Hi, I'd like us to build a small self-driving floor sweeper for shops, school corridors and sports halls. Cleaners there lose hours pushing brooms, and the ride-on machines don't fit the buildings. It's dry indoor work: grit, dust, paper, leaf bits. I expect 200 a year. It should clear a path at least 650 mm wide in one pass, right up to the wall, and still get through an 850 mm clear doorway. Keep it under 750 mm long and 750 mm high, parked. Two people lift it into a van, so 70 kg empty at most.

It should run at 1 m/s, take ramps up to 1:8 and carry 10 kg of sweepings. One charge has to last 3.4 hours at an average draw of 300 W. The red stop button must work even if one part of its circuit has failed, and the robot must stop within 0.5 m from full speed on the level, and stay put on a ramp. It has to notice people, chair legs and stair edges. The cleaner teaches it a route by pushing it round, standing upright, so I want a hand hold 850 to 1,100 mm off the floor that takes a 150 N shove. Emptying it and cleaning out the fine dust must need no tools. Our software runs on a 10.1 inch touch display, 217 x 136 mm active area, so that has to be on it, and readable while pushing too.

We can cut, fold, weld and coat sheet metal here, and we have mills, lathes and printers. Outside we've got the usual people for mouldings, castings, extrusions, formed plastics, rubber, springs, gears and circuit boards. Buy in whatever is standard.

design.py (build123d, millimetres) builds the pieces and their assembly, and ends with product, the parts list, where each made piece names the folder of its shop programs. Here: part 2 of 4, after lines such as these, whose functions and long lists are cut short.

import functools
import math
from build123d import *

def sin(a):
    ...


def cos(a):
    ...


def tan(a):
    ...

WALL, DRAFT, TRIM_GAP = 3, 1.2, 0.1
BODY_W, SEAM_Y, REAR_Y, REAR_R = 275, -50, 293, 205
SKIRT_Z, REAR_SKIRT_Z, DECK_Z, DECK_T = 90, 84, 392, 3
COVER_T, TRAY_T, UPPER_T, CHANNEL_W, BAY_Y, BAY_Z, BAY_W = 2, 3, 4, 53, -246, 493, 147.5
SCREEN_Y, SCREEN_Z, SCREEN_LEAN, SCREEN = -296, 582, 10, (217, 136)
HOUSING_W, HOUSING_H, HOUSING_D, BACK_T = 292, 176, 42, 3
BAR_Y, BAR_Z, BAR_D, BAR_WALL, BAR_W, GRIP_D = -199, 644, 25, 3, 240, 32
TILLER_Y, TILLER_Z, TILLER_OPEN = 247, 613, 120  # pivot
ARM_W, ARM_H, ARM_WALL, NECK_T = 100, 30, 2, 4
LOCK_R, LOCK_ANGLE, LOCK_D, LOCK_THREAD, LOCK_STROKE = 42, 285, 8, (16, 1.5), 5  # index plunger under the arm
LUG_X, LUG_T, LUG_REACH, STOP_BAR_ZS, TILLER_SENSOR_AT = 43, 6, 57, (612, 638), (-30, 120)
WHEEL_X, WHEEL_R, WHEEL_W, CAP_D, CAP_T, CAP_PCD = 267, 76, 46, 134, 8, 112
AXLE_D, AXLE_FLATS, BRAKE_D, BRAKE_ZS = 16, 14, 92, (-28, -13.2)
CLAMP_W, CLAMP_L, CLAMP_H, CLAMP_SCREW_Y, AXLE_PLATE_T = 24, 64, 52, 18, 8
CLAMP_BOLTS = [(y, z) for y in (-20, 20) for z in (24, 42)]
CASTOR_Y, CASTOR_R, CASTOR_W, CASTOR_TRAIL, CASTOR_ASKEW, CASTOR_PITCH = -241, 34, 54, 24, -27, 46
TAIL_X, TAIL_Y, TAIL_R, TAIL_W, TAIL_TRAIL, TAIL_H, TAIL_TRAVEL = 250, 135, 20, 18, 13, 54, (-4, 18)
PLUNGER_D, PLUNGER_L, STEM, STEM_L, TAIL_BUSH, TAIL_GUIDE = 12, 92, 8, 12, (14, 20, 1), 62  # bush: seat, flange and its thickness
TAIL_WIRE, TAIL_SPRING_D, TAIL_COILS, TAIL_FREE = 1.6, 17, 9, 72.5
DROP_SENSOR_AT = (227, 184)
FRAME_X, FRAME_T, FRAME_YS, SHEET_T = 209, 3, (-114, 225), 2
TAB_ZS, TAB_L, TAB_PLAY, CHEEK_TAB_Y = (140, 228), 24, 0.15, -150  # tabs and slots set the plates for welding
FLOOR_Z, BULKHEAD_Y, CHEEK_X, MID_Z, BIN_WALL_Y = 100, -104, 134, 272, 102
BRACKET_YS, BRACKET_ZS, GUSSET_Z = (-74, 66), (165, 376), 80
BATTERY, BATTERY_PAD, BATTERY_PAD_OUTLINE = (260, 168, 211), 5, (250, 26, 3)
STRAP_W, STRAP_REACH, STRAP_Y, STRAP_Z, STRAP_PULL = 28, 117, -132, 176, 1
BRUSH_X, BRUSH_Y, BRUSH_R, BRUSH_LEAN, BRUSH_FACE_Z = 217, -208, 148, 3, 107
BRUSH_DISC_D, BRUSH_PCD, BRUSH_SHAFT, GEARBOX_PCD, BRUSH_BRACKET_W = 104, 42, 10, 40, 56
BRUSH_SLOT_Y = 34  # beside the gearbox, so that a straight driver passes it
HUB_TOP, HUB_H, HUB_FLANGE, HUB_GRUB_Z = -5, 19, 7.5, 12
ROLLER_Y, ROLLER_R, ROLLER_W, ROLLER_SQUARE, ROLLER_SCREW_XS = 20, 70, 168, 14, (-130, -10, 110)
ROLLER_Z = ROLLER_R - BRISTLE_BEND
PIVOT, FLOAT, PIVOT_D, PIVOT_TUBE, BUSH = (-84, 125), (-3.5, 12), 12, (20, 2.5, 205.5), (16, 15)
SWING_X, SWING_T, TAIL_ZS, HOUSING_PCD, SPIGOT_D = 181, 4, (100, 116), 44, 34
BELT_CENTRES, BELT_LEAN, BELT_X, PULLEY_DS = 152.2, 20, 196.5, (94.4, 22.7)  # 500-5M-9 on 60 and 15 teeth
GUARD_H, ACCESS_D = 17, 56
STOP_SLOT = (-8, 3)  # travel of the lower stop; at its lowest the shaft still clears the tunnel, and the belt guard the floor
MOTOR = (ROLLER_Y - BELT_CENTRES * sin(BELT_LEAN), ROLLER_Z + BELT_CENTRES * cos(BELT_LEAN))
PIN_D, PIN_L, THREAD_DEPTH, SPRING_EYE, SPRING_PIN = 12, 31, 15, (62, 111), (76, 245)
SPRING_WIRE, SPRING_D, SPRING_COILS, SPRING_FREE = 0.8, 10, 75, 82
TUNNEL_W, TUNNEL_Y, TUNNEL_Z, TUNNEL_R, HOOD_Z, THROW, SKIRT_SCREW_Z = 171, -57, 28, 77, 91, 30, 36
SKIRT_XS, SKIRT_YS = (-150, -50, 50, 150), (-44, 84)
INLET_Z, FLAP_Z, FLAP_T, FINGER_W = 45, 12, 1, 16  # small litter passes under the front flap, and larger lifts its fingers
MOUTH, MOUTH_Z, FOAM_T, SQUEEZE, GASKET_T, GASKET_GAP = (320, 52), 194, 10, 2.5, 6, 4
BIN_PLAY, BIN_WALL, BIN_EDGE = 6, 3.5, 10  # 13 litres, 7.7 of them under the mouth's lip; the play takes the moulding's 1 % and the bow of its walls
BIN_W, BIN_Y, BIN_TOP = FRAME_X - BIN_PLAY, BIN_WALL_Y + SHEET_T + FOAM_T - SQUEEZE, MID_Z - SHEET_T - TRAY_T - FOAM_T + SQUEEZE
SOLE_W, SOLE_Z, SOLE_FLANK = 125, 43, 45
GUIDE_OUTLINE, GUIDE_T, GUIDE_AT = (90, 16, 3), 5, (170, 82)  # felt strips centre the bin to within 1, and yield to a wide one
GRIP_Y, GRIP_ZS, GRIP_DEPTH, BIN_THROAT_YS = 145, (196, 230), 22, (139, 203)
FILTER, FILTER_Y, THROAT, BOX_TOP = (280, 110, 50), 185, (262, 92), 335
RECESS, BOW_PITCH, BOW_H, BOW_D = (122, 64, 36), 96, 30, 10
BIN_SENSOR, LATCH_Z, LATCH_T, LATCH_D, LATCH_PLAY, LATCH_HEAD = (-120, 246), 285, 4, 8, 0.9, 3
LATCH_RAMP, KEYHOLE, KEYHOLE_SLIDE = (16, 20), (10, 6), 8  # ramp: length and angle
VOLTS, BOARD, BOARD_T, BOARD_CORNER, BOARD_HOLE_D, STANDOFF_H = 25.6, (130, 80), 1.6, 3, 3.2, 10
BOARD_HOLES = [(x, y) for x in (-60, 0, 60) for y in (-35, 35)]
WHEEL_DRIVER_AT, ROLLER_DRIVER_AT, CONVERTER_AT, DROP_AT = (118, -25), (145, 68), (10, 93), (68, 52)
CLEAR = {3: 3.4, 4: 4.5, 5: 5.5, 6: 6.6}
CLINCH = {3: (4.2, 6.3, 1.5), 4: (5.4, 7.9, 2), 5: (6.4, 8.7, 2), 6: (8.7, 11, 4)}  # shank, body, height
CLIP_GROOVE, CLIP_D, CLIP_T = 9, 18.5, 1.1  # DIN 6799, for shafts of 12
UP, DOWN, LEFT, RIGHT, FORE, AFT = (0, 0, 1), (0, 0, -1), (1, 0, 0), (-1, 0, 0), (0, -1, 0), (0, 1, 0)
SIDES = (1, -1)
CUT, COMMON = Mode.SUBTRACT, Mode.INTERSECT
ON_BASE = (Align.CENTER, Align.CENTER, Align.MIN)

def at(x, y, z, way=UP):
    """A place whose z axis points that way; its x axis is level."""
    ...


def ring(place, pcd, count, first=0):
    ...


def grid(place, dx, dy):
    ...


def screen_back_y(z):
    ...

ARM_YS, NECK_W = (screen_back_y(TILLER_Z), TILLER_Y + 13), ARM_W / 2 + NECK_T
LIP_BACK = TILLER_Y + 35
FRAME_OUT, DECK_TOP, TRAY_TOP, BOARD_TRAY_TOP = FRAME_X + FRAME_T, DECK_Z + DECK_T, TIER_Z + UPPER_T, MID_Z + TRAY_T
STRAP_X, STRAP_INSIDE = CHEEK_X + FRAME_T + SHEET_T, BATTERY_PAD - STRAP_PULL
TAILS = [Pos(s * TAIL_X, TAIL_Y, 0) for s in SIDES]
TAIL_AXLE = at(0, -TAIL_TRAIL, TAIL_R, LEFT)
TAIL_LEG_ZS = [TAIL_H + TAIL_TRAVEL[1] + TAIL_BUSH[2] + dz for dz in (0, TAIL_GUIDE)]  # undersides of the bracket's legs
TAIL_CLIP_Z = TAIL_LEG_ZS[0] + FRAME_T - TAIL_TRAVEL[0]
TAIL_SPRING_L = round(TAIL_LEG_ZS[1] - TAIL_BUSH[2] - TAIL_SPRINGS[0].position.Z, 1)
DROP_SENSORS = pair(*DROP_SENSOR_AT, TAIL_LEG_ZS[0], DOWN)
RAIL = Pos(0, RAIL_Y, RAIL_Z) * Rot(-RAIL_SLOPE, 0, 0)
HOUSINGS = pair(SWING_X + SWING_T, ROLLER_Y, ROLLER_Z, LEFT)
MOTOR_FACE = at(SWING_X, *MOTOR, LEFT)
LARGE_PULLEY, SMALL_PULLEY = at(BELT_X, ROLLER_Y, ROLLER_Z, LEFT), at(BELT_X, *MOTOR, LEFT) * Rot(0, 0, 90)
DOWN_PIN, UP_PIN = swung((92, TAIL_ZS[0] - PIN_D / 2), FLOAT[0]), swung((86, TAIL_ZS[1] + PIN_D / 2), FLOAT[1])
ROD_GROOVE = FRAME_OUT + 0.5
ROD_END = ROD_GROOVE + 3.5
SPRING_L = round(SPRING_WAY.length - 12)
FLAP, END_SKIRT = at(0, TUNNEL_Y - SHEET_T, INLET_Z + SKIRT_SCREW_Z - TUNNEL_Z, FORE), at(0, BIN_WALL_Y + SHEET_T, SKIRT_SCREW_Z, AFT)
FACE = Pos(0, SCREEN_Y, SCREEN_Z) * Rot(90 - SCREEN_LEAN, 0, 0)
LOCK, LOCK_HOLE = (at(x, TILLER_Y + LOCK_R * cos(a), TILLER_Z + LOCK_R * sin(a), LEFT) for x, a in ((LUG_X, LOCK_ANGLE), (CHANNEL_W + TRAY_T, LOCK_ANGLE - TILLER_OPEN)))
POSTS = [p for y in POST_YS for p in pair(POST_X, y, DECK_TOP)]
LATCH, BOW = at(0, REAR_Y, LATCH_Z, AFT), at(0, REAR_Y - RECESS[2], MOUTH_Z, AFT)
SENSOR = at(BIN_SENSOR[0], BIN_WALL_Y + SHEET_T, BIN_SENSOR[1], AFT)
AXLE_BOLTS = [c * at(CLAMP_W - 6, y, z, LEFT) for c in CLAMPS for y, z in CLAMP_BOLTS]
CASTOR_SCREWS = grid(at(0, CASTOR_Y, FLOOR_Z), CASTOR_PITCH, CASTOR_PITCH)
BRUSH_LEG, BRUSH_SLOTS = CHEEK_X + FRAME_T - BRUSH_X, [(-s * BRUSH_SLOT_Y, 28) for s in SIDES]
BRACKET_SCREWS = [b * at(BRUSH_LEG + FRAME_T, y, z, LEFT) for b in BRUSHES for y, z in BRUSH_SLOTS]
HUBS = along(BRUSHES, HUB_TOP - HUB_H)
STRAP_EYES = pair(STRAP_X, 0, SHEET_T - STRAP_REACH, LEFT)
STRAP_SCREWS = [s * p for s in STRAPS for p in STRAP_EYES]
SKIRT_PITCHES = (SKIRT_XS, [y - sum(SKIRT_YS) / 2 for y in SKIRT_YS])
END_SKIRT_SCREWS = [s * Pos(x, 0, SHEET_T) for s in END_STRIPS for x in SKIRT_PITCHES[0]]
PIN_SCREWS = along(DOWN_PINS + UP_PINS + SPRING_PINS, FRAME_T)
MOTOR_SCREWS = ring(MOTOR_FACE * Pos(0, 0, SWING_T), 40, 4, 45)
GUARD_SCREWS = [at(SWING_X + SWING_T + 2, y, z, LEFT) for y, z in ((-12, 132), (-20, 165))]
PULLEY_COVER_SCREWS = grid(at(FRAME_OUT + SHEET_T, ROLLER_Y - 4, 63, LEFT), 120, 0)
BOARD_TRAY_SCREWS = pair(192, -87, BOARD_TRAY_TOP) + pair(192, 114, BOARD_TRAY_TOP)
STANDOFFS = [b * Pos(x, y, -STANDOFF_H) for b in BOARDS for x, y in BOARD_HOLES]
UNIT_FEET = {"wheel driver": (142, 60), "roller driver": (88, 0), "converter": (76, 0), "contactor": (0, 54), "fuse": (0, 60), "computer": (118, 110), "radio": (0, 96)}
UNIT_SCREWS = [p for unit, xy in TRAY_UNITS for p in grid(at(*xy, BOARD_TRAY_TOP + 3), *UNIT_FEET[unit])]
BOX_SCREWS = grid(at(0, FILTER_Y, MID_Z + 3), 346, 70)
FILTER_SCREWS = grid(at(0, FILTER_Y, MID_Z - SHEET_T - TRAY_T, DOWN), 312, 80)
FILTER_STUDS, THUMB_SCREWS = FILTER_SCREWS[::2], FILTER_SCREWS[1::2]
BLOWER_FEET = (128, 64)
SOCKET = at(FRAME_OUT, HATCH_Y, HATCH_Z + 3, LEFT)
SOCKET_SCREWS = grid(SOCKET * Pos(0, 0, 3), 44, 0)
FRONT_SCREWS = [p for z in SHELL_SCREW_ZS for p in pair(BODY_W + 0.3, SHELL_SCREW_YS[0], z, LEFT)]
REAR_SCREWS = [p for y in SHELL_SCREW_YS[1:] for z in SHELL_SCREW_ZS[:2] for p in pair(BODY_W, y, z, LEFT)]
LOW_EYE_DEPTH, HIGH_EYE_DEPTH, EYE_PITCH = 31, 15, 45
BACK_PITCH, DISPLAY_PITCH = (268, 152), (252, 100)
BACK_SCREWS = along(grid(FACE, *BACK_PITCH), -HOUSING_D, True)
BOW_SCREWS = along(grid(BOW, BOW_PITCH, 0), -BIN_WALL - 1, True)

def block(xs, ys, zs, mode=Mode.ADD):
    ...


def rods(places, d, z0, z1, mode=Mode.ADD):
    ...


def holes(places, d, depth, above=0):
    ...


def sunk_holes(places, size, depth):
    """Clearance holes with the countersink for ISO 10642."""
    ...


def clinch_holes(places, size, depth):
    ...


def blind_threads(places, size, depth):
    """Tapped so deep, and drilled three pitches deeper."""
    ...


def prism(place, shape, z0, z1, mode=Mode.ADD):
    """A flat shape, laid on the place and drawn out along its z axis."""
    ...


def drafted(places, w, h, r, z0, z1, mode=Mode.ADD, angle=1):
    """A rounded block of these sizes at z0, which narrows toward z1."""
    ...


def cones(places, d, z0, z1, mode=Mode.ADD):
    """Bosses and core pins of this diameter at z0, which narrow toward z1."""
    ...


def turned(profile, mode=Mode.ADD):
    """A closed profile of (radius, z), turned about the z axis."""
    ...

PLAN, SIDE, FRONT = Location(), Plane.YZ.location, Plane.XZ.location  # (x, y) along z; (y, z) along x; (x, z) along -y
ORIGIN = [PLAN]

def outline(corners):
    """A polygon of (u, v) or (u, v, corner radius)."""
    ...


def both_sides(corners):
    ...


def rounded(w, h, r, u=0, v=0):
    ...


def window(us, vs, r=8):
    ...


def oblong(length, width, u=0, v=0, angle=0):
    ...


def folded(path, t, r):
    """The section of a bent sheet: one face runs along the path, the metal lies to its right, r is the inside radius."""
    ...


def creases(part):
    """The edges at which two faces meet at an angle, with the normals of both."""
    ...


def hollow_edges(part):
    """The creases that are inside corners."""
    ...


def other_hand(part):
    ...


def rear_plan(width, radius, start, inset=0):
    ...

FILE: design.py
def make_lock_lug():
    """Hangs under the arm, and carries the plunger that drops into the left spine when the tiller is open."""
    (_, y, z), top, r = LOCK.position, TILLER_Z - ARM_H / 2, LOCK_THREAD[0] - 1
    with BuildPart() as piece:
        prism(SIDE, outline([(TILLER_Y - LUG_REACH, top), (TILLER_Y - LUG_REACH, top - 7, 3), (y - 5, z - r, r), (y + r, z - r, r - 1), (y + r, z + 6, r), (ARM_YS[1], top)]), LUG_X, LUG_X + LUG_T)
        rods([LOCK], LOCK_THREAD[0], 0, LUG_T, CUT)
    return piece.part


def make_stop_bar():
    """Ties the spines together behind the lip that stops the open tiller."""
    with BuildPart() as piece:
        prism(FRONT, window((-CHANNEL_W, CHANNEL_W), STOP_BAR_ZS, 1), -LIP_BACK - LUG_T, -LIP_BACK)
    return piece.part


def make_neck_plate():
    low, high = TILLER_Z - 10, BAR_Z + 17
    with BuildPart() as piece:
        prism(SIDE, outline([(screen_back_y(low), low), (BAR_Y + 45, low, 4), (BAR_Y + 14, high, 18), (BAR_Y - 12, high, 20), (screen_back_y(BAR_Z + 6), BAR_Z + 6)]), 0, NECK_T)
        rods([at(0, BAR_Y, BAR_Z, LEFT)], BAR_D + 0.3, 0, NECK_T, CUT)
    return piece.part


def make_handlebar():
    with BuildPart() as piece:
        rods([at(0, 0, 0, LEFT)], BAR_D, -BAR_W, BAR_W)
        rods([at(0, 0, 0, LEFT)], BAR_D - 2 * BAR_WALL, -BAR_W, BAR_W, CUT)
    return piece.part


def screen_body():
    with BuildPart() as piece:
        drafted(ORIGIN, HOUSING_W, HOUSING_H, 10, -HOUSING_D, 0)
        fillet(piece.faces().sort_by(Axis.Z)[-1].edges(), 3)
    return piece.part


def make_screen_housing():
    corners, mounts, seat = grid(PLAN, *BACK_PITCH), grid(PLAN, *DISPLAY_PITCH), BACK_T - HOUSING_D
    with BuildPart() as piece:
        add(screen_body())
        drafted(ORIGIN, HOUSING_W - 5, HOUSING_H - 5, 7.5, -HOUSING_D, -3, CUT)
        fillet(hollow_edges(piece.part), 1)
        prism(PLAN, rounded(SCREEN[0] + 0.6, SCREEN[1] + 0.6, 3), -3, 0, CUT)
        cones(corners, 8.4, -3, seat)
        drafted(grid(PLAN, HOUSING_W - 11, BACK_PITCH[1]), 9, 2.2, 0.6, -3, seat, angle=0.6)
        cones(mounts, 6, -3, -13)
        rods(corners, 4, seat, seat + 7, CUT)
        cones(corners, 3.8, seat, -3, CUT)
        cones(mounts, 2.4, -13, -3, CUT)
    return piece.part


def make_screen_back():
    local = FACE.inverse()
    with BuildPart() as piece:
        prism(PLAN, rounded(HOUSING_W - 5.6, HOUSING_H - 5.6, 7.2), -HOUSING_D, BACK_T - HOUSING_D)
        prism(PLAN, rounded(44, 22, 8, 0, 39), -HOUSING_D, 0, CUT)
        sunk_holes([local * p for p in BACK_SCREWS], 3, BACK_T)
    return piece.part


# ---------------------------------------------------------------- chassis

def left_of(places):
    return [p for p in places if p.position.X > 0]


def tabs(xs, ys, zs, mode=Mode.ADD):
    """Upright tabs about these heights, or the slots that take them."""
    play = TAB_PLAY * (mode == CUT)
    for z in zs:
        block(*[(min(a) - play, max(a) + play) for a in (xs, ys, (z - TAB_L / 2, z + TAB_L / 2))], mode)


INTO_FRAME, TAIL_WEB_Y, TAIL_TAB_Z = (FRAME_X, FRAME_OUT), TAIL_Y - 20, sum(TAIL_LEG_ZS) / 2
BULKHEAD_YS, BIN_WALL_YS, TAIL_WEB_YS = (BULKHEAD_Y, BULKHEAD_Y + FRAME_T), (BIN_WALL_Y, BIN_WALL_Y + SHEET_T), (TAIL_WEB_Y, TAIL_WEB_Y + FRAME_T)
BRACKET_LEGS = [(BRACKET_YS[0], BRACKET_YS[0] + SHEET_T), (BRACKET_YS[1] - SHEET_T, BRACKET_YS[1])]


def bin_rail():
    """The foot of a side frame, bent in; its tip runs back to the rim of the body."""
    front, rear, tip = -88, 23, 73
    with BuildPart() as piece:
        prism(RAIL * FRONT, folded([(140, 0), (FRAME_X, 0), (FRAME_X, 22)], FRAME_T, 3), -tip, -front)
        plan = [(FRAME_OUT, front), (FRAME_OUT, rear), (200, rear, 2), (195, 46, 6), (150, tip, 5), (150, 40, 10), (180, -20, 10), (180, front, 4)]
        prism(RAIL, outline(plan), -FRAME_T, 22, COMMON)
    return piece.part


@functools.cache
def side_frame():
    (front, rear), relief = FRAME_YS, 67
    web = [(front, 80), (-75, 54), (107, 54), (107, relief, 2), (rear, relief), (rear, 285), (126, 375), (126, 400), (front, 400)]
    with BuildPart() as piece:
        prism(FRONT, folded([(FRAME_X, 40), (FRAME_X, DECK_Z), (240, DECK_Z)], FRAME_T, 3), -rear, -front)
        prism(SIDE, outline(web), 0, 300, COMMON)
        add(bin_rail())
        for ys, zs in (((-62, -22), (285, 365)), ((-12, 50), (335, 365)), ((72, 118), (290, 350)), ((125, 205), (155, 255)), ((160, 205), (92, 140))):
            prism(SIDE, window(ys, zs, 10), FRAME_X, FRAME_OUT, CUT)
        prism(SIDE, oblong(STOP_SLOT[1] - STOP_SLOT[0] + CLEAR[6], CLEAR[6], DOWN_PIN[0], DOWN_PIN[1] + sum(STOP_SLOT) / 2, 90), FRAME_X, FRAME_OUT, CUT)  # lowers the roller's stop as it wears
        for ys, zs in ((BULKHEAD_YS, TAB_ZS), (BIN_WALL_YS, TAB_ZS), (TAIL_WEB_YS, [TAIL_TAB_Z]), *[(leg, TAB_ZS[1:]) for leg in BRACKET_LEGS]):
            tabs(INTO_FRAME, ys, zs, CUT)
        holes([at(FRAME_OUT, *PIVOT, LEFT)], PIVOT_D + 0.3, FRAME_T)
        holes(left_of(PIN_SCREWS[2:]), CLEAR[6], FRAME_T)
        clinch_holes(left_of(AXLE_BOLTS), 6, 25)
        clinch_holes(left_of(POSTS), 6, 6)
    return piece.part


def make_left_frame():
    with BuildPart() as piece:
        add(side_frame())
        holes([at(FRAME_OUT, *MOTOR, LEFT)], ACCESS_D, FRAME_T)
        holes([SOCKET], 24.5, FRAME_T)
        clinch_holes(SOCKET_SCREWS + PULLEY_COVER_SCREWS, 4, 6)
    return piece.part


def make_pulley_cover():
    """Closes the belt guard below the left frame."""
    y, top = ROLLER_Y - 4, 69
    with BuildPart() as piece:
        prism(SIDE, outline([(y - 67, top, 3), (y - 67, 54, 6), (y - 30, 20, 15), (y + 36, 20, 15), (y + 67, 54, 6), (y + 67, top, 3)]), FRAME_OUT, FRAME_OUT + SHEET_T)
        holes(PULLEY_COVER_SCREWS, CLEAR[4], SHEET_T)
    return piece.part


def make_right_frame():
    with BuildPart() as piece:
        mirror(side_frame(), Plane.YZ)
        prism(SIDE, window((-62, 50), (150, 255), 10), -FRAME_OUT, -FRAME_X, CUT)
    return piece.part


def make_floor():
    """Base plate and bulkhead in one."""
    path = [(-292, FLOOR_Z), (BULKHEAD_Y, FLOOR_Z), (BULKHEAD_Y, MID_Z), (-76, MID_Z)]
    plan = [(120, -292), (192, -281, 10), (262, -216, 10), (262, -118, 6), (FRAME_X, -118), (FRAME_X, -70)]
    with BuildPart() as piece:
        prism(SIDE, folded(path, FRAME_T, 3), -260, 260)
        prism(PLAN, both_sides(plan), 0, 300, COMMON)
        r, x = BRUSH_BRACKET_W / 2 + 2.5, CHEEK_X + FRAME_T - 0.3
        for s in SIDES:  # the brush brackets sink through these
            prism(PLAN, outline([(s * x, BRUSH_Y - r, 2), (s * (BRUSH_X + r), BRUSH_Y - r, r - 1), (s * (BRUSH_X + r), BRUSH_Y + r, r - 1), (s * x, BRUSH_Y + r, 2)]), 0, FLOOR_Z, CUT)
            tabs([s * x for x in INTO_FRAME], BULKHEAD_YS, TAB_ZS)
            block((s * (CHEEK_X - TAB_PLAY), s * (CHEEK_X + FRAME_T + TAB_PLAY)), [CHEEK_TAB_Y + k * (TAB_L / 2 + TAB_PLAY) for k in SIDES], (0, FLOOR_Z), CUT)
            prism(FRONT, rounded(100, 100, 12, s * 66, 190), -BULKHEAD_YS[1], -BULKHEAD_Y, CUT)
        holes(CASTOR_SCREWS, CLEAR[6], FRAME_T)
        clinch_holes(BOARD_TRAY_SCREWS[:2], 4, 6)
    return piece.part


def make_cheek():
    """Braces the floor beside the battery, and carries a brush bracket."""
    with BuildPart() as piece:
        prism(SIDE, outline([(-262, FLOOR_Z), (BULKHEAD_Y - 5, FLOOR_Z), (BULKHEAD_Y, FLOOR_Z + 5), (BULKHEAD_Y, 255), (-125, 255, 5), (-262, 160, 5)]), 0, FRAME_T)
        block((0, FRAME_T), [CHEEK_TAB_Y + k * TAB_L / 2 for k in SIDES], (FLOOR_Z - FRAME_T, FLOOR_Z))
        clinch_holes([at(FRAME_T, p.position.Y, p.position.Z, LEFT) for p in left_of(BRACKET_SCREWS + STRAP_SCREWS)], 5, FRAME_T)
    return piece.part


def make_bin_wall():
    """Rear wall of the roller tunnel, bent over into the filter shelf, and up again to carry the bin's latch."""
    tab = REAR_Y - WALL - SHEET_T
    with BuildPart() as piece:
        prism(SIDE, folded([(BIN_WALL_Y, TUNNEL_Z), (BIN_WALL_Y, MID_Z), (tab, MID_Z), (tab, LATCH_Z + 25)], SHEET_T, 2), -FRAME_X, FRAME_X)
        prism(PLAN, both_sides([(FRAME_X, 90), (FRAME_X, FRAME_YS[1]), (165, 260), (50, tab - 5), (50, 300)]), 0, 400, COMMON)
        for s in SIDES:
            block((s * (TUNNEL_W + SHEET_T + 2), s * FRAME_X), (90, 110), (0, 56), CUT)
            tabs([s * x for x in INTO_FRAME], BIN_WALL_YS, TAB_ZS)
            tabs((s * TUNNEL_W, s * (TUNNEL_W + SHEET_T)), BIN_WALL_YS, TAB_ZS[:1], CUT)
        prism(FRONT, rounded(*MOUTH, 8, 0, MOUTH_Z), -110, -90, CUT)
        prism(PLAN, rounded(FILTER[0] + 1, FILTER[1] + 1, 3, 0, FILTER_Y), MID_Z - SHEET_T, MID_Z, CUT)
        holes([SENSOR], 12.3, SHEET_T)
        clinch_holes(END_SKIRT_SCREWS[4:] + BOARD_TRAY_SCREWS[2:] + BOX_SCREWS + FILTER_SCREWS, 4, 6)
        clinch_holes([LATCH], 4, 6)
    return piece.part


def on_hood(y):
    """The hood's outside, where it rises along the roller's throw to the bin's mouth."""
    return y, HOOD_Z + (TUNNEL_R + SHEET_T) * tan(45 - THROW / 2) + (y - TUNNEL_Y + SHEET_T) * tan(THROW)


def make_tunnel_hood():
    front = TUNNEL_Y - SHEET_T
    with BuildPart() as piece:
        prism(SIDE, folded([(front, INLET_Z), on_hood(front), on_hood(BIN_WALL_Y - SHEET_T * sin(THROW))], SHEET_T, TUNNEL_R), -TUNNEL_W, TUNNEL_W)
        clinch_holes(END_SKIRT_SCREWS[:4], 4, 6)
    return piece.part


def make_tunnel_side():
    front = TUNNEL_Y - SHEET_T
    slot = [(ROLLER_Y + 20, TUNNEL_Z), (ROLLER_Y + 20, 103, 12), (ROLLER_Y - 15, 103, 12), (ROLLER_Y - 15, TUNNEL_Z)]
    with BuildPart() as piece:
        prism(SIDE, outline([(front, TUNNEL_Z), (*on_hood(front), TUNNEL_R + SHEET_T), on_hood(BIN_WALL_Y), (BIN_WALL_Y, TUNNEL_Z), *slot]), 0, SHEET_T)
        tabs((0, SHEET_T), BIN_WALL_YS, TAB_ZS[:1])
        clinch_holes([at(SHEET_T, y, SKIRT_SCREW_Z, LEFT) for y in SKIRT_YS], 4, SHEET_T)
    return piece.part


def shell_bracket():
    """Stands over the wheel, and takes the screws of both shells; its legs run down as gussets beside the axle clamp."""
    (front, rear), (low, high), face = BRACKET_YS, BRACKET_ZS, BODY_W - WALL
    with BuildPart() as piece:
        prism(PLAN, folded([(FRAME_OUT, rear), (face, rear), (face, front), (FRAME_OUT, front)], SHEET_T, 2), GUSSET_Z, high)
        prism(FRONT, outline([(FRAME_OUT + 6, GUSSET_Z), (face - 12, low), (BODY_W, low), (BODY_W, GUSSET_Z)]), -rear, -front, CUT)
        prism(SIDE, window((-55, 38), (189, 231)), face - 5, face, CUT)
        prism(SIDE, window((-30, 50), (276, 335)), face - 5, face, CUT)
        for leg in BRACKET_LEGS:
            tabs(INTO_FRAME, leg, TAB_ZS[1:])
        clinch_holes(left_of(FRONT_SCREWS + REAR_SCREWS), 4, 6)
    return piece.part


def make_left_shell_bracket():
    return shell_bracket()


def make_right_shell_bracket():
    return other_hand(shell_bracket())


@functools.cache
def make_left_tail_bracket():
    """Its two legs guide a tail castor's plunger; the lower one runs on to carry a drop sensor."""
    low, top, edge, (x, y) = TAIL_LEG_ZS[0], TAIL_LEG_ZS[1] + FRAME_T, TAIL_X + 13, DROP_SENSOR_AT
    with BuildPart() as piece:
        prism(SIDE, folded([(y + 13, low), (TAIL_WEB_Y, low), (TAIL_WEB_Y, top), (TAIL_Y + 14, top)], FRAME_T, 3), FRAME_OUT, edge)
        prism(PLAN, outline([(FRAME_OUT, TAIL_WEB_Y), (edge, TAIL_WEB_Y), (edge, TAIL_Y + 5, 10), (x + 10, y + 13, 8), (FRAME_OUT, y + 13)]), low, top, COMMON)
        tabs(INTO_FRAME, TAIL_WEB_YS, [TAIL_TAB_Z])
        rods(TAILS[:1], TAIL_BUSH[0], low, top, CUT)  # reamed in line
        holes(DROP_SENSORS[:1], 12.3, FRAME_T)
    return piece.part


def make_right_tail_bracket():
    return other_hand(make_left_tail_bracket())


def make_battery_strap():
    """One holds the battery down, the other back against the bulkhead; each bows on its rubber pad."""
    end = SHEET_T - STRAP_REACH - 12
    with BuildPart() as piece:
        prism(FRONT, folded([(-STRAP_X, end), (-STRAP_X, SHEET_T), (STRAP_X, SHEET_T), (STRAP_X, end)], SHEET_T, 2), -STRAP_W / 2, STRAP_W / 2)
        holes(STRAP_EYES, CLEAR[5], SHEET_T)
    return piece.part


def make_battery_pad():
    with BuildPart() as piece:
        prism(PLAN, rounded(*BATTERY_PAD_OUTLINE), 0, BATTERY_PAD)
    return piece.part


def make_board_tray():
    with BuildPart() as piece:
        prism(PLAN, window((-205, 205), (-97, 123), 6), MID_Z, BOARD_TRAY_TOP)
        holes(BOARD_TRAY_SCREWS, CLEAR[4], TRAY_T)
        clinch_holes(UNIT_SCREWS, 4, 6)
        rods(STANDOFFS, CLINCH[3][0], 0, TRAY_T, CUT)
        holes([at(*DROP_AT, BOARD_TRAY_TOP)], 28, TRAY_T)
    return piece.part


def circuit_board():
    with BuildPart() as piece:
        prism(PLAN, rounded(*BOARD, BOARD_CORNER), 0, BOARD_T)
        rods([Pos(x, y, 0) for x, y in BOARD_HOLES], BOARD_HOLE_D, 0, BOARD_T, CUT)
    return piece.part


def make_power_board():
    return circuit_board()


def make_control_board():
    return circuit_board()


# ---------------------------------------------------------------- wheels and side brushes

CLAMP_FOOT = 0.3 - AXLE_FLATS / 2  # leaves the plate 0.3 to pull the axle's flat tight
CLAMP_OUTLINE, CLAMP_THREAD = window((-CLAMP_L / 2, CLAMP_L / 2), (CLAMP_FOOT, CLAMP_H), 3), 16


def make_axle_clamp():
    with BuildPart() as piece:
        prism(SIDE, CLAMP_OUTLINE, 0, CLAMP_W)
        block((0, CLAMP_W), (-AXLE_D / 2 - 0.05, AXLE_D / 2 + 0.05), (-AXLE_D, AXLE_FLATS / 2), CUT)
        bolts = [at(CLAMP_W, y, z, LEFT) for y, z in CLAMP_BOLTS]
        holes(bolts, CLEAR[6], CLAMP_W)
        holes(bolts, 11, 6)
        blind_threads(grid(at(CLAMP_W / 2, 0, CLAMP_FOOT, DOWN), 0, 2 * CLAMP_SCREW_Y), 6, CLAMP_THREAD)
    return piece.part


def make_axle_plate():
    with BuildPart() as piece:
        prism(PLAN, rounded(CLAMP_W - 5, CLAMP_L - 6, 4), -AXLE_PLATE_T, 0)
        holes(grid(PLAN, 0, 2 * CLAMP_SCREW_Y), CLEAR[6], AXLE_PLATE_T)
    return piece.part


def make_wheel_cap():
    r, screws = CAP_D / 2, ring(PLAN, CAP_PCD, 3, 75)
    with BuildPart() as piece:
        turned([(0, CAP_T - 2.5), (r - 2.5, CAP_T - 2.5), (r - 2.5, 0), (r, 0), (r, CAP_T, 2.4), (20, CAP_T), (20, CAP_T - 0.6), (19, CAP_T - 0.6), (19, CAP_T), (0, CAP_T)])
        rods(screws, 14, 0, CAP_T - 1)
        rods(screws, CLEAR[4], 0, CAP_T, CUT)
        rods(screws, 10, 2, CAP_T, CUT)
    return piece.part


def clip_grooves(*zs):
    """For DIN 6799 clips, in a shaft along z."""
    for z in zs:
        turned([(CLIP_GROOVE / 2, z), (CLIP_D / 2, z), (CLIP_D / 2, z + GROOVE_W), (CLIP_GROOVE / 2, z + GROOVE_W)], CUT)


GROOVE_W, PLUNGER_GROOVE, STEM_THREAD = CLIP_T + 0.05, TAIL_CLIP_Z - TAIL_H, STEM_L + 2

def make_tail_plunger():
    with BuildPart() as piece:
        rods(ORIGIN, PLUNGER_D, 0, PLUNGER_L)
        chamfer(piece.edges().filter_by(GeomType.CIRCLE), 0.5)
        clip_grooves(PLUNGER_GROOVE)
        blind_threads([at(0, 0, 0, DOWN)], STEM, STEM_THREAD)
    return piece.part


def make_tail_spring():
    with BuildPart() as piece:
        rods(ORIGIN, TAIL_SPRING_D, 0, TAIL_SPRING_L)
        rods(ORIGIN, TAIL_SPRING_D - 2 * TAIL_WIRE, 0, TAIL_SPRING_L, CUT)
    return piece.part


def make_brush_bracket():
    r, ear = BRUSH_BRACKET_W / 2, BRUSH_SLOT_Y + 9
    with BuildPart() as piece:
        prism(FRONT, folded([(BRUSH_LEG + FRAME_T, 46), (BRUSH_LEG + FRAME_T, 0), (r, 0)], FRAME_T, 3), -r, r)
        prism(PLAN, outline([(-90, -r), (r, -r, r - 1), (r, r, r - 1), (-90, r)]), -10, 50, COMMON)
        prism(SIDE, window((-ear, ear), (16, 46), 4), BRUSH_LEG, BRUSH_LEG + FRAME_T)
        for y, z in BRUSH_SLOTS:  # lower the brush by 9 as it wears
            prism(SIDE, oblong(16, CLEAR[5], y, z + 4, 90), BRUSH_LEG, BRUSH_LEG + FRAME_T, CUT)
        holes(ORIGIN, 26.3, FRAME_T)
        holes(ring(PLAN, GEARBOX_PCD, 4, 45), CLEAR[4], FRAME_T)
    return piece.part


HUB_PROFILE = [(7.5, -3), (8, -2.5), (8, 0), (26.5, 0), (27, 0.5), (27, HUB_FLANGE), (12, HUB_FLANGE), (12, HUB_H - 0.5), (11.5, HUB_H)]


def make_brush_hub():
    with BuildPart() as piece:
        turned([(0, -3), *HUB_PROFILE, (0, HUB_H)])
        rods(ORIGIN, BRUSH_SHAFT, -3, HUB_H, CUT)
        rods(ring(PLAN, BRUSH_PCD, 3, 60), 5, 0, HUB_FLANGE, CUT)
        rods([at(0, 0, HUB_GRUB_Z, LEFT)], 5, 0, 12, CUT)
    return piece.part


# ---------------------------------------------------------------- roller

def swing_arm(with_motor):
    with BuildPart() as piece:
        with BuildSketch(Plane.YZ):
            add(outline([(PIVOT[0] - 17, PIVOT[1] + 20, 14), (PIVOT[0] - 15, PIVOT[1] - 12, 12), (ROLLER_Y - 4, ROLLER_Z - 36, 26), (ROLLER_Y + 34, ROLLER_Z - 18, 20),
                         (ROLLER_Y + 34, TAIL_ZS[0], 5), (98, TAIL_ZS[0], 3), (98, TAIL_ZS[1], 3), (-5, TAIL_ZS[1], 20)]))
            if with_motor:
                add(outline([(PIVOT[0] - 8, PIVOT[1] + 10), (0, TAIL_ZS[1] - 6), (MOTOR[0] + 33, MOTOR[1] + 31, 16), (MOTOR[0] - 30, MOTOR[1] + 31, 16)]))
        extrude(amount=SWING_T)
        holes([at(SWING_T, *PIVOT, LEFT)], PIVOT_TUBE[0] + 0.3, SWING_T)
        holes([at(SWING_T, *SPRING_EYE, LEFT)], 4.2, SWING_T)
        holes([at(SWING_T, ROLLER_Y, ROLLER_Z, LEFT)], SPIGOT_D + 0.3, SWING_T)
        holes(ring(at(SWING_T, ROLLER_Y, ROLLER_Z, LEFT), HOUSING_PCD, 3, 90), 4, SWING_T)
        if with_motor:  # slots along the belt set its tension
            holes([Pos(-SWING_X, 0, 0) * p for p in GUARD_SCREWS], 4, SWING_T + 2)
            for p, d in [(MOTOR_FACE, 22.3)] + [(p, CLEAR[4]) for p in MOTOR_SCREWS]:
                prism(SIDE, oblong(d + 4, d, p.position.Y, p.position.Z, 90 + BELT_LEAN), 0, SWING_T, CUT)
    return piece.part


def make_drive_arm():
    return swing_arm(True)


def make_idler_arm():
    return swing_arm(False)


def belt_loop(big, small):
    lean = math.degrees(math.asin((big - small) / BELT_CENTRES))
    a, b = (big * cos(lean), big * sin(lean)), (small * cos(lean), BELT_CENTRES + small * sin(lean))
    with BuildSketch() as sketch:
        with BuildLine():
            ThreePointArc(a, (0, -big), (-a[0], a[1]))
            ThreePointArc(b, (0, BELT_CENTRES + small), (-b[0], b[1]))
            Line(a, b)
            Line((-a[0], a[1]), (-b[0], b[1]))
        make_face()
    return sketch.sketch


def make_belt_guard():
    """A tray round the belt; the left frame and the pulley cover close it."""
    place, big, small = HOUSINGS[0] * Rot(0, 0, BELT_LEAN), PULLEY_DS[0] / 2 + 4.5, 27
    with BuildPart() as piece:
        prism(place, belt_loop(big + 2, small + 2), 0, GUARD_H)
        prism(place, belt_loop(big, small), 2, GUARD_H, CUT)
        rods([place], 57, 0, 2, CUT)
        rods([place * Pos(0, BELT_CENTRES, 0)], 2 * small - 1, 0, 2, CUT)
        holes(GUARD_SCREWS, CLEAR[4], 2)
        rods([LARGE_PULLEY * at(0, 0, 0, LEFT), SMALL_PULLEY * at(0, 0, -9, LEFT)], 6, 20, 60, CUT)  # for the set screws and their keys
    return piece.part


def make_pivot_tube():
    d, wall, half = PIVOT_TUBE
    with BuildPart() as piece:
        rods(ORIGIN, d, -half, half)
        rods(ORIGIN, d - 2 * wall, -half, half, CUT)
        holes([at(0, 0, half), at(0, 0, -half, DOWN)], BUSH[0], BUSH[1] + 1)  # reamed after welding
    return piece.part


def make_pivot_rod():
    """Goes in from the side, through both frames and the roller's bushes; a clip keeps each end."""
    with BuildPart() as piece:
        rods(ORIGIN, PIVOT_D, -ROD_END, ROD_END)
        chamfer(piece.edges().filter_by(GeomType.CIRCLE), 0.5)
        clip_grooves(ROD_GROOVE, -ROD_GROOVE - GROOVE_W)
    return piece.part


SHAFT_SHOULDER, SHOULDER_D, SHAFT_ENDS, JOURNAL_D = SWING_X + SWING_T - 7, 13.8, (-188, 203), 12.01
SHAFT_FLAT = (191, SHAFT_ENDS[1])


def make_roller_shaft():
    with BuildPart() as piece:
        rods(ORIGIN, JOURNAL_D, *SHAFT_ENDS)  # ground k5 seats of two 6001 bearings
        chamfer(piece.edges().filter_by(GeomType.CIRCLE), 0.5)
        rods(ORIGIN, SHOULDER_D, -SHAFT_SHOULDER, SHAFT_SHOULDER)
        Box(ROLLER_SQUARE, ROLLER_SQUARE, 2 * ROLLER_W)
        block((JOURNAL_D / 2 - 1, JOURNAL_D), (-JOURNAL_D, JOURNAL_D), SHAFT_FLAT, CUT)
        holes([at(ROLLER_SQUARE / 2, 0, s * x, LEFT) for s in SIDES for x in ROLLER_SCREW_XS], 5, ROLLER_SQUARE)
    return piece.part


HOUSING_OUTSIDE = [(SPIGOT_D / 2 - 0.5, -7), (SPIGOT_D / 2, -6.5), (SPIGOT_D / 2, 0), (28, 0), (28, 4)]
HOUSING_INSIDE = [(14.5, -7), (13.99, -6.5), (13.99, 1), (11.5, 1), (11.5, 4)]  # N7 seat of a 6001 bearing


def make_bearing_housing():
    with BuildPart() as piece:
        turned(HOUSING_OUTSIDE + HOUSING_INSIDE[::-1])
        sunk_holes(ring(Pos(0, 0, 4), HOUSING_PCD, 3, 90), 4, 4)
    return piece.part


PIN_GROOVE = (SWING_X + SWING_T / 2 - FRAME_X - 1, 2, 3.5)  # for the spring's hook: z, width, depth


def make_frame_pin():
    z, width, depth = PIN_GROOVE
    r = PIN_D / 2
    with BuildPart() as piece:
        turned([(0, 0), (r, 0), (r, z + width), (r - depth, z + width), (r - depth, z), (r, z), (r, 0.5 - PIN_L), (r - 0.5, -PIN_L), (0, -PIN_L)])
        blind_threads(ORIGIN, 6, THREAD_DEPTH)
    return piece.part


def make_relief_spring():  # its two hooks are not drawn
    with BuildPart() as piece:
        rods(ORIGIN, SPRING_D, 0, SPRING_L)
        rods(ORIGIN, SPRING_D - 2 * SPRING_WIRE, 0, SPRING_L, CUT)
    return piece.part


def skirt_part(xs, margin, low, t=SHEET_T):
    with BuildPart() as piece:
        prism(PLAN, window((xs[0] - margin, xs[-1] + margin), (low, 8), 2), 0, t)
        rods([Pos(x, 0, 0) for x in xs], CLEAR[4], 0, t, CUT)
    return piece.part


def make_front_flap():
    """Slit into fingers up to its clamp strip."""
    low, slits = FLAP_Z - FLAP.position.Z, 20
    with BuildPart() as piece:
        add(skirt_part(SKIRT_PITCHES[0], 22, low, FLAP_T))
        for k in range(slits):
            prism(PLAN, oblong(-2 * (low + 8), 1, (k - (slits - 1) / 2) * FINGER_W, low, 90), 0, FLAP_T, CUT)
    return piece.part


def make_end_skirt():
    return skirt_part(SKIRT_PITCHES[0], 22, 2 - SKIRT_SCREW_Z)


def make_end_strip():
    return skirt_part(SKIRT_PITCHES[0], 22, -8)


def make_side_skirt():
    return skirt_part(SKIRT_PITCHES[1], 14, 2 - SKIRT_SCREW_Z)


def make_side_strip():
    return skirt_part(SKIRT_PITCHES[1], 14, -8)


# ---------------------------------------------------------------- bin and filter

def grip_pocket(s, inset):
    """Runs out at the back, so that it leaves the mould."""
    with BuildPart() as piece:
        block((s * (BIN_W - GRIP_DEPTH - inset), s * (BIN_W + 30)), (GRIP_Y - inset, REAR_Y + 30), (GRIP_ZS[0] - inset, GRIP_ZS[1] + inset))
        fillet(piece.edges(), 9 + inset)
    return piece.part


def bin_sole(inset):
    with BuildPart() as piece:
        foot, rise = (SOLE_W - inset * tan(SOLE_FLANK / 2), SOLE_Z + inset), 30
        flank = foot[0] + rise / tan(SOLE_FLANK)
        prism(FRONT, both_sides([foot, (flank, foot[1] + rise), (flank, foot[1] + 2 * rise)]), -300, -BIN_Y - inset - 0.2)
        prism(PLAN, rear_plan(BODY_W, REAR_R, 0, inset + 0.5), 0, BIN_TOP, COMMON)
        fillet([e for e in piece.edges() if not (abs(e.tangent_at(0.5).Z) > 0.9 and abs(e.center().X) < BODY_W - REAR_R + 1)], BIN_EDGE - inset)
    return piece.part


@functools.cache
def bin_body(inset=0):
    """It rides on shoulders that slope as the rails do, and stands on a level sole between them. Its back is flush with the rear shell, and has a recess for the handle that pulls it out; it is carried by a grip in each side, over the middle of its load."""
    with BuildPart() as piece:
        prism(PLAN, rear_plan(BODY_W, REAR_R, 0, inset + 0.3), 0, BIN_TOP - inset)
        split(bisect_by=Plane(RAIL).offset(inset), keep=Keep.TOP)
        block((inset - BIN_W, BIN_W - inset), (BIN_Y + inset, 300), (0, 300), COMMON)
        corners = [e for e in piece.edges() if not (abs(e.tangent_at(0.5).Z) > 0.9 and abs(e.center().X) < BODY_W - REAR_R + 1)]
        fillet(corners, BIN_EDGE - inset)
        prism(BOW, rounded(RECESS[0] + 2 * inset, RECESS[1] + 2 * inset, 12 + inset), -inset, RECESS[2], CUT)
        fillet(hollow_edges(piece.part), 6 + inset)
        fillet(piece.faces().sort_by(Axis.Y)[-1].inner_wires()[0].edges(), 7 - inset)
        for s in SIDES:
            add(grip_pocket(s, inset), mode=CUT)
        fillet(list(creases(piece.part)), 7 - inset)
        add(bin_sole(inset))
    return piece.part


# The throat ends well ahead of the top seal's rear bar, so that its edges pass under the foam only when the bin has sunk clear
BIN_MOUTH, BIN_THROAT = rounded(*MOUTH, 8, 0, MOUTH_Z), window((-THROAT[0] / 2, THROAT[0] / 2), BIN_THROAT_YS)


def make_bin():
    with BuildPart() as piece:
        add(bin_body())
        add(bin_body(BIN_WALL), mode=CUT)
        prism(FRONT, BIN_MOUTH, -BIN_Y - 8, -BIN_Y, CUT)
        prism(PLAN, BIN_THROAT, BIN_TOP - 8, BIN_TOP, CUT)
        holes(BOW_SCREWS, CLEAR[5], BIN_WALL + 2)
    return piece.part


# Rings of soft open-cell polyurethane foam, 4 kPa at 25 %, so that the bin seats with 40 N: thickness, outside, inside
MOUTH_SEAL, TOP_SEAL = ((FOAM_T, (w + 2 * (BIN_PLAY + FOAM_T), d + 2 * (BIN_PLAY + FOAM_T), 18), (w + 2 * BIN_PLAY, d + 2 * BIN_PLAY, 8)) for w, d in (MOUTH, THROAT))
FILTER_GASKET, BLOWER_GASKET = (GASKET_T, (FILTER[0] - 1, FILTER[1] - 1, 4), (*THROAT, 8)), (GASKET_T, (80, 80, 22), (58, 58, 16))


def foam_ring(t, outer, inner):
    with BuildPart() as piece:
        prism(PLAN, rounded(*outer), 0, t)
        prism(PLAN, rounded(*inner), 0, t, CUT)
    return piece.part


def make_mouth_seal():
    return foam_ring(*MOUTH_SEAL)


def make_top_seal():
    return foam_ring(*TOP_SEAL)


def make_filter_gasket():
    return foam_ring(*FILTER_GASKET)


def make_blower_gasket():
    return foam_ring(*BLOWER_GASKET)


def make_filter_frame():
    """Hooks on two studs at the front, and is drawn up by two thumb screws at the back: the filter comes out by hand, to be knocked out or washed."""
    low = MID_Z - SHEET_T - TRAY_T
    with BuildPart() as piece:
        prism(PLAN, rounded(330, 138, 10, 0, FILTER_Y), low, low + TRAY_T)
        prism(PLAN, rounded(*THROAT, 8, 0, FILTER_Y), low, low + TRAY_T, CUT)
        holes(THUMB_SCREWS, CLEAR[4], TRAY_T)
        for stud in FILTER_STUDS:
            holes([stud * Pos(0, KEYHOLE_SLIDE, 0)], KEYHOLE[0], TRAY_T)
            prism(stud, oblong(KEYHOLE_SLIDE + KEYHOLE[1], KEYHOLE[1], 0, KEYHOLE_SLIDE / 2, 90), -TRAY_T, 0, CUT)
    return piece.part


BOX_H, LEDGE_H = BOX_TOP - MID_Z, FILTER[2] - SHEET_T + GASKET_GAP


def filter_box_body():
    w, d, _ = FILTER
    with BuildPart() as piece:
        prism(PLAN, rounded(360, d + 10, 6), 0, 3)
        drafted(ORIGIN, w + 8, d + 8, 6, 0, LEDGE_H + 2.5)
        drafted(ORIGIN, THROAT[0] + 5, THROAT[1] + 5, 10.5, LEDGE_H + 2, BOX_H)
        cones(grid(PLAN, *BLOWER_FEET), 10, BOX_H, BOX_H + GASKET_GAP)
        fillet(hollow_edges(piece.part), 1)
    return piece.part


def make_filter_box():
    (w, d, _), here = FILTER, Pos(0, -FILTER_Y, -MID_Z)
    with BuildPart() as piece:
        add(filter_box_body())
        drafted(ORIGIN, w + 3, d + 3, 3.5, 0, LEDGE_H, CUT)
        drafted(ORIGIN, *THROAT, 8, LEDGE_H, BOX_H - 2.5, CUT)
        fillet(hollow_edges(piece.part), 0.7)
        cones(grid(PLAN, *BLOWER_FEET), 10, BOX_H - 2, BOX_H - 5)
        holes(grid(Pos(0, 0, BOX_H + GASKET_GAP), *BLOWER_FEET), 5, 9)
        holes([Pos(0, 0, BOX_H)], 56, 3)
        holes([here * p for p in BOX_SCREWS], CLEAR[4], 3)
        holes([here * p for p in FILTER_SCREWS], CLINCH[4][1] + 1, 9)
    return piece.part


LATCH_PROFILE = [(LATCH_D / 2 - 0.5, -WALL), (LATCH_D / 2, 0.5 - WALL), (LATCH_D / 2, LATCH_T + LATCH_PLAY), (LATCH_D, LATCH_T + LATCH_PLAY), (LATCH_D, LATCH_T + LATCH_PLAY + LATCH_HEAD)]


def make_latch_pivot():
    with BuildPart() as piece:
        turned([(0, -WALL), *LATCH_PROFILE, (0, LATCH_PROFILE[-1][1])])
        rods(ORIGIN, CLEAR[4], -WALL, LATCH_PROFILE[-1][1], CUT)
    return piece.part


def make_bin_guide():
    with BuildPart() as piece:
        prism(PLAN, rounded(*GUIDE_OUTLINE), 0, GUIDE_T)
    return piece.part


def make_bin_latch():
    """A turn button that hangs shut. Its ramp rides up on a bin that stands 5 proud, and draws it home; the flange takes the finger."""
    tip, tail, heel, flange, height = -52, 22, -10, 17, 18
    nose = (heel - LATCH_RAMP[0] * cos(LATCH_RAMP[1]), LATCH_T + LATCH_RAMP[0] * sin(LATCH_RAMP[1]))
    with BuildPart() as piece:
        prism(FRONT, folded([nose, (heel, LATCH_T), (flange, LATCH_T), (flange, height)], LATCH_T, 4), -tail, -tip)
        prism(SIDE, outline([(tip, 0), (tail, 0), (tail, height, 6), (tip, height, 6)]), -40, 30, COMMON)
        rods(ORIGIN, LATCH_D + 0.5, 0, LATCH_T, CUT)
    return piece.part


# ---------------------------------------------------------------- bought units, drawn to their outside sizes

def make_wheel_stator():
    with BuildPart() as piece:
        rods(ORIGIN, AXLE_D, FRAME_OUT + 1 - WHEEL_X, 18)
        for s in SIDES:
            block((-9, 9), (s * AXLE_FLATS / 2, s * 9), (-60, FRAME_OUT + CLAMP_W - WHEEL_X), CUT)
        rods(ORIGIN, 96, -9, 13)
    return piece.part


def make_wheel_brake():
    """Fast on the axle; its springs press the lining on the rotor's side until its coil is fed. The lever frees it by hand."""
    with BuildPart() as piece:
        rods(ORIGIN, BRAKE_D, *BRAKE_ZS)
        prism(PLAN, oblong(34, 10, BRAKE_D / 2 + 2), BRAKE_ZS[0], BRAKE_ZS[0] + 3)
        rods(ORIGIN, AXLE_D, *BRAKE_ZS, CUT)
    return piece.part


def make_wheel_rotor():
    with BuildPart() as piece:
        turned([(8.05, -13.1), (BRAKE_D / 2 + 1, -13.1), (BRAKE_D / 2 + 1, -20), (63, -20), (63, WHEEL_W / 2), (0, WHEEL_W / 2), (0, 18.1), (8.05, 18.1), (8.05, 13.1), (48.5, 13.1), (48.5, -9.1), (8.05, -9.1)])
        holes(ring(Pos(0, 0, WHEEL_W / 2), CAP_PCD, 3, 75), 4, 10)
    return piece.part


def make_tyre():
    with BuildPart() as piece:
        turned([(63, -WHEEL_W / 2), (WHEEL_R, -WHEEL_W / 2, 7), (WHEEL_R, WHEEL_W / 2, 7), (63, WHEEL_W / 2)])
    return piece.part


def make_castor_plate():
    top = FLOOR_Z - FRAME_T
    with BuildPart() as piece:
        prism(PLAN, rounded(62, 62, 6), top - 3, top)
        rods(ORIGIN, 44, top - 11, top - 3)
        rods(ORIGIN, 12, top - 19.1, top - 11)
        rods(ORIGIN, 20, top - 22, top - 19.1)
        holes(grid(Pos(0, 0, top), CASTOR_PITCH, CASTOR_PITCH), CLEAR[6], 3)
    return piece.part


def make_castor_fork():
    top, x = FLOOR_Z - FRAME_T - 11.05, CASTOR_W / 2 + 0.1
    leg = outline([(22, top - 8), (22, top - 22, 6), (4 - CASTOR_TRAIL, CASTOR_R - 12, 7), (-12 - CASTOR_TRAIL, CASTOR_R - 4, 7), (-22, top - 8)])
    axle = [at(0, -CASTOR_TRAIL, CASTOR_R, LEFT)]
    with BuildPart() as piece:
        prism(PLAN, rounded(2 * x + 5, 44, 3), top - 8, top - 5)
        rods(ORIGIN, 44, top - 5, top)
        holes([Pos(0, 0, top)], 12.1, 8)
        prism(SIDE, leg, x, x + 2.5)
        prism(SIDE, leg, -x - 2.5, -x)
        rods(axle, 8, -x, x)
        for s in SIDES:
            rods(axle, 12, *sorted((s * (x + 2.5), s * (x + 6))))
    return piece.part


def make_castor_hub():  # the twin wheels turn apart, and are drawn on one hub
    w = CASTOR_W / 2
    with BuildPart() as piece:
        turned([(4.05, -w), (9, -w), (9, 3 - w), (18, 3 - w), (19, -w), (23, -w), (23, w), (19, w), (18, w - 3), (9, w - 3), (9, w), (4.05, w)])
    return piece.part


def make_castor_tyre():
    with BuildPart() as piece:
        turned([(23, 0.5), (CASTOR_R, 0.5, 2), (CASTOR_R, CASTOR_W / 2, 4), (23, CASTOR_W / 2)])
    return piece.part


def make_tail_stem():
    with BuildPart() as piece:
        rods(ORIGIN, STEM, TAIL_H, TAIL_H + STEM_L)
        rods(ORIGIN, 28, TAIL_H - 5, TAIL_H)
        rods(ORIGIN, 8, TAIL_H - 10.1, TAIL_H - 5)
        rods(ORIGIN, 14, TAIL_H - 12, TAIL_H - 10.1)
    return piece.part


def make_tail_fork():
    top, x = TAIL_H - 5.05, TAIL_W / 2 + 0.1
    leg = outline([(14, top - 5), (14, top - 12, 4), (3 - TAIL_TRAIL, TAIL_R - 7, 4), (-7 - TAIL_TRAIL, TAIL_R - 2, 4), (-14, top - 5)])
    with BuildPart() as piece:
        prism(PLAN, rounded(2 * x + 4, 28, 1), top - 5, top - 3)
        rods(ORIGIN, 28, top - 3, top)
        holes([Pos(0, 0, top)], 8.1, 5)
        prism(SIDE, leg, x, x + 2)
        prism(SIDE, leg, -x - 2, -x)
        rods([TAIL_AXLE], 5, -x, x)
    return piece.part


def make_tail_wheel():
    with BuildPart() as piece:
        turned([(2.55, -TAIL_W / 2), (TAIL_R, -TAIL_W / 2, 4), (TAIL_R, TAIL_W / 2, 4), (2.55, TAIL_W / 2)])
    return piece.part


GEARMOTOR_L = 118


def make_brush_motor():
    with BuildPart() as piece:
        turned([(5.05, -2), (13, -2), (13, 0), (26, 0), (26, 48), (22.5, 48), (22.5, GEARMOTOR_L, 3), (0, GEARMOTOR_L), (0, 18.1), (9, 18.1), (9, 11.9), (5.05, 11.9)])
        rods(ring(PLAN, GEARBOX_PCD, 4, 45), 4, 0, 9, CUT)
    return piece.part


def make_brush_shaft():
    with BuildPart() as piece:
        rods(ORIGIN, BRUSH_SHAFT - 0.02, -26, 12)
        rods(ORIGIN, 17, 12, 18)
        block((BRUSH_SHAFT / 2 - 1, 9), (-9, 9), (-26, -6), CUT)
    return piece.part


def make_side_brush():
    """A moulded disc with a cone of bristles."""
    # the bristles are one solid, drawn as they bend on the floor at the front
    drop, tufts = (HUBS[0].position.Z - BRUSH_R * sin(BRUSH_LEAN)) / cos(BRUSH_LEAN), 72

    def tips(radius, depth, z):
        return Face(Wire.make_polygon([Vector(radius - depth * (k % 2), 0, z).rotate(Axis.Z, 180 / tufts * k) for k in range(2 * tufts)]))

    with BuildPart() as piece:
        loft([tips(BRUSH_R, 4, -drop), tips(BRUSH_DISC_D / 2 - 2, 1.5, -11)], ruled=True)
        with Locations((0, 0, -drop)):
            Cone(BRUSH_R - 22, 34, drop - 11, align=ON_BASE, mode=CUT)
        turned([(8.1, 0), (BRUSH_DISC_D / 2, 0, 4), (BRUSH_DISC_D / 2, -11), (30, -11), (30, -5), (8.1, -5)])
        holes(ring(PLAN, BRUSH_PCD, 3, 60), CLEAR[5], 5)
    return piece.part


def make_roller_half():
    """Half a core, with four rows of tufts."""
    # each row is one solid, drawn straight at its free length
    tufts = [c for z in range(8 - ROLLER_W, ROLLER_W, 16) for c in ((20, z - 3), (ROLLER_R, z - 7), (ROLLER_R, z + 7), (20, z + 3))]
    row = outline([(18, tufts[0][1]), *tufts, (18, tufts[-1][1])])
    with BuildPart() as piece:
        rods(ORIGIN, 46, -ROLLER_W, ROLLER_W)
        block((-30, 0.2), (-30, 30), (-ROLLER_W, ROLLER_W), CUT)
        block((0, ROLLER_SQUARE / 2), (-ROLLER_SQUARE / 2 - 0.1, ROLLER_SQUARE / 2 + 0.1), (-ROLLER_W, ROLLER_W), CUT)
        for angle in (-67.5, -22.5, 22.5, 67.5):
            prism(Rot(0, 0, angle) * FRONT, row, -2.5, 2.5)
        screws = [at(19, 0, x, LEFT) for x in ROLLER_SCREW_XS]
        holes(screws, CLEAR[5], 13)
        rods(screws, 10.5, 0, 8, CUT)
    return piece.part


def make_roller_motor():
    with BuildPart() as piece:
        turned([(4.05, 1.5), (11, 1.5), (11, 0), (28.5, 0), (28.5, -76, 3), (0, -76), (0, -60.1), (14.1, -60.1), (14.1, -11.9), (4.05, -11.9)])
        holes(ring(PLAN, 40, 4, 45), 4, 9)
    return piece.part


def make_roller_rotor():
    with BuildPart() as piece:
        rods(ORIGIN, 7.98, -12, 22)
        rods(ORIGIN, 28, -60, -12)
        block((3.5, 5), (-5, 5), (4, 22), CUT)
    return piece.part


def pulley_teeth(d, teeth):
    rods(ORIGIN, d, -5.5, 5.5)
    rods(ring(PLAN, d - 1.2, teeth), 3.05, -5.5, 5.5, CUT)


def make_large_pulley():
    """Flanged on the inside, and the small one on the outside: the belt slides on to this one, and the small one into the belt."""
    with BuildPart() as piece:
        pulley_teeth(PULLEY_DS[0], 60)
        rods(ORIGIN, PULLEY_DS[0] + 5, -6.5, -5.5)
        rods(ring(PLAN, 54, 4, 45), 24, -7, 6, CUT)
        rods(ORIGIN, 12, -7, 6, CUT)
        rods([at(0, 0, 0, LEFT)], 5, 0, 16, CUT)
        rods([at(0, 0, 0, LEFT)], 5.5, 16, 50, CUT)
    return piece.part


def make_small_pulley():
    with BuildPart() as piece:
        pulley_teeth(PULLEY_DS[1], 15)
        rods(ORIGIN, 28, 5.5, 6.5)
        rods(ORIGIN, 18, -11.3, -5.5)
        rods(ORIGIN, 8, -12, 7, CUT)
        rods([at(0, 0, -9, LEFT)], 3, 0, 10, CUT)
    return piece.part


def make_belt():  # drawn without its teeth
    with BuildPart() as piece:
        prism(PLAN, belt_loop(*(d / 2 + 1.7 for d in PULLEY_DS)), -4.5, 4.5)
        prism(PLAN, belt_loop(*(d / 2 for d in PULLEY_DS)), -4.5, 4.5, CUT)
    return piece.part


def sleeve(*steps, bore=0):
    """Round steps of (diameter, z0, z1) about one bore."""
    with BuildPart() as piece:
        for d, z0, z1 in steps:
            rods(ORIGIN, d, z0, z1)
        if bore:
            rods(ORIGIN, bore, -500, 500, CUT)
    return piece.part


def grommet(hole, t):
    return sleeve((hole + 4, -2, 0), (hole, 0, t), (hole + 4, t, t + 2), bore=hole - 5)


def make_bow_handle():
    x, bend = BOW_PITCH / 2, BOW_D
    with BuildPart() as piece:
        with BuildLine(Plane.XZ):
            FilletPolyline((-x, 0), (-x, BOW_H), (x, BOW_H), (x, 0), radius=bend)
        with BuildSketch(Pos(-x, 0, 0)):
            Circle(BOW_D / 2)
        sweep()
        rods(grid(PLAN, BOW_PITCH, 0), 5, 0, 10, CUT)
    return piece.part


def make_battery():
    w, d, h = BATTERY
    with BuildPart() as piece:
        prism(PLAN, rounded(w, d, 8), 0, h)
        rods(grid(Pos(0, 5, h), 190, 0), 20, 0, 8)
        block((-12, 12), (0, 14), (h, h + 8))
    return piece.part


def make_filter():
    w, d, h = FILTER
    folds = [(5 - w / 2 + 5 * k, 3 + (h - 7) * (k % 2)) for k in range(int(w / 5) - 1)]
    with BuildPart() as piece:
        prism(PLAN, rounded(w, d, 3), 0, h)
        prism(PLAN, rounded(w - 12, d - 12, 1), 0, h, CUT)
        prism(FRONT, outline(folds + [(x, z + 3) for x, z in reversed(folds)]), 5 - d / 2, d / 2 - 5)
    return piece.part


def make_blower():
    with BuildPart() as piece:
        prism(PLAN, rounded(BLOWER_FEET[0] + 16, BLOWER_FEET[1] + 16, 8), 0, 3)
        rods(ORIGIN, 116, 0, 30)
        block((-30, 30), (0, 95), (0, 30))
        rods(ORIGIN, 60, 30, 48)
        rods(ORIGIN, 110, 3, 27, CUT)
        block((-27, 27), (0, 95), (3, 27), CUT)
        rods(ORIGIN, 52, 0, 3, CUT)
        rods(ORIGIN, 8.1, 27, 44, CUT)
        rods(ORIGIN, 24.2, 33.9, 44.1, CUT)
        rods(grid(PLAN, *BLOWER_FEET), CLEAR[4], 0, 3, CUT)
    return piece.part


def make_impeller():
    with BuildPart() as piece:
        rods(ORIGIN, 92, 23, 25)
        rods(ORIGIN, 8, 25, 34)
        rods(ORIGIN, 24, 34, 44)
        for p in ring(PLAN, 68, 9):
            prism(p * Rot(0, 0, 40), rounded(24, 1.5, 0.3), 5, 23)
    return piece.part


def boxed_unit(name, size, foot, sockets):
    """A case on a foot plate, with sockets (x, y) on its top."""
    with BuildPart() as piece:
        prism(PLAN, rounded(*foot, 3), 0, 3)
        prism(PLAN, rounded(*size[:2], 3), 0, size[2])
        for x, y in sockets:
            prism(PLAN, rounded(14, 10, 1, x, y), size[2], size[2] + 6)
        rods(grid(PLAN, *UNIT_FEET[name]), CLEAR[4], 0, 3, CUT)
    return piece.part


UNITS = {  # case, foot plate, sockets
    "wheel driver": ((130, 97, 31), (152, 97), [(-50, 30), (45, -20), (-45, -30), (0, 35), (45, -33), (-28, -41)]),
    "roller driver": ((76, 60, 28), (98, 60), [(-25, 18), (0, -18), (25, 18)]),
    "converter": ((64, 58, 22), (86, 30), [(-20, -16), (20, -16)]),
    "contactor": ((40, 42, 44), (36, 66), [(-10, -12), (-10, 12), (11, 0)]),
    "fuse": ((24, 48, 20), (24, 70), [(0, -15), (0, 15)]),
    "computer": ((106, 150, 48), (128, 150), [(x, y) for x in (-30, 0, 30) for y in (-60, -30)] + [(-30, 30), (-30, 60)]),
    "radio": ((74, 83, 25), (40, 108), [(15, -28)]),
}


def make_scanner():
    with BuildPart() as piece:
        prism(PLAN, rounded(50, 50, 6), 0, 40)
        turned([(0, 40), (24, 40), (22, 69, 6), (0, 69)])
        rods(grid(PLAN, 40, 40), 3, 0, 7, CUT)
    return piece.part


def depth_camera(size, depth, lenses):
    with BuildPart() as piece:
        prism(PLAN, oblong(*size), 0, depth)
        rods(ORIGIN, 10, -9, 0)
        rods(grid(PLAN, EYE_PITCH, 0), 3, 0, 5, CUT)
        for x, d in lenses:
            rods([Pos(x, 0, depth)], d, 0, 2)
    return piece.part


def make_display():
    with BuildPart() as piece:
        prism(PLAN, rounded(236, 152, 3), -15, -3)
        prism(PLAN, rounded(*SCREEN, 3), -3, -0.5)
        prism(PLAN, rounded(130, 80, 3, 0, -20), -24, -15)
        for y in SIDES:
            prism(PLAN, rounded(DISPLAY_PITCH[0] + 10, 12, 3, 0, y * DISPLAY_PITCH[1] / 2), -15, -13)
        holes(grid(Pos(0, 0, -13), *DISPLAY_PITCH), CLEAR[3], 2)
    return piece.part
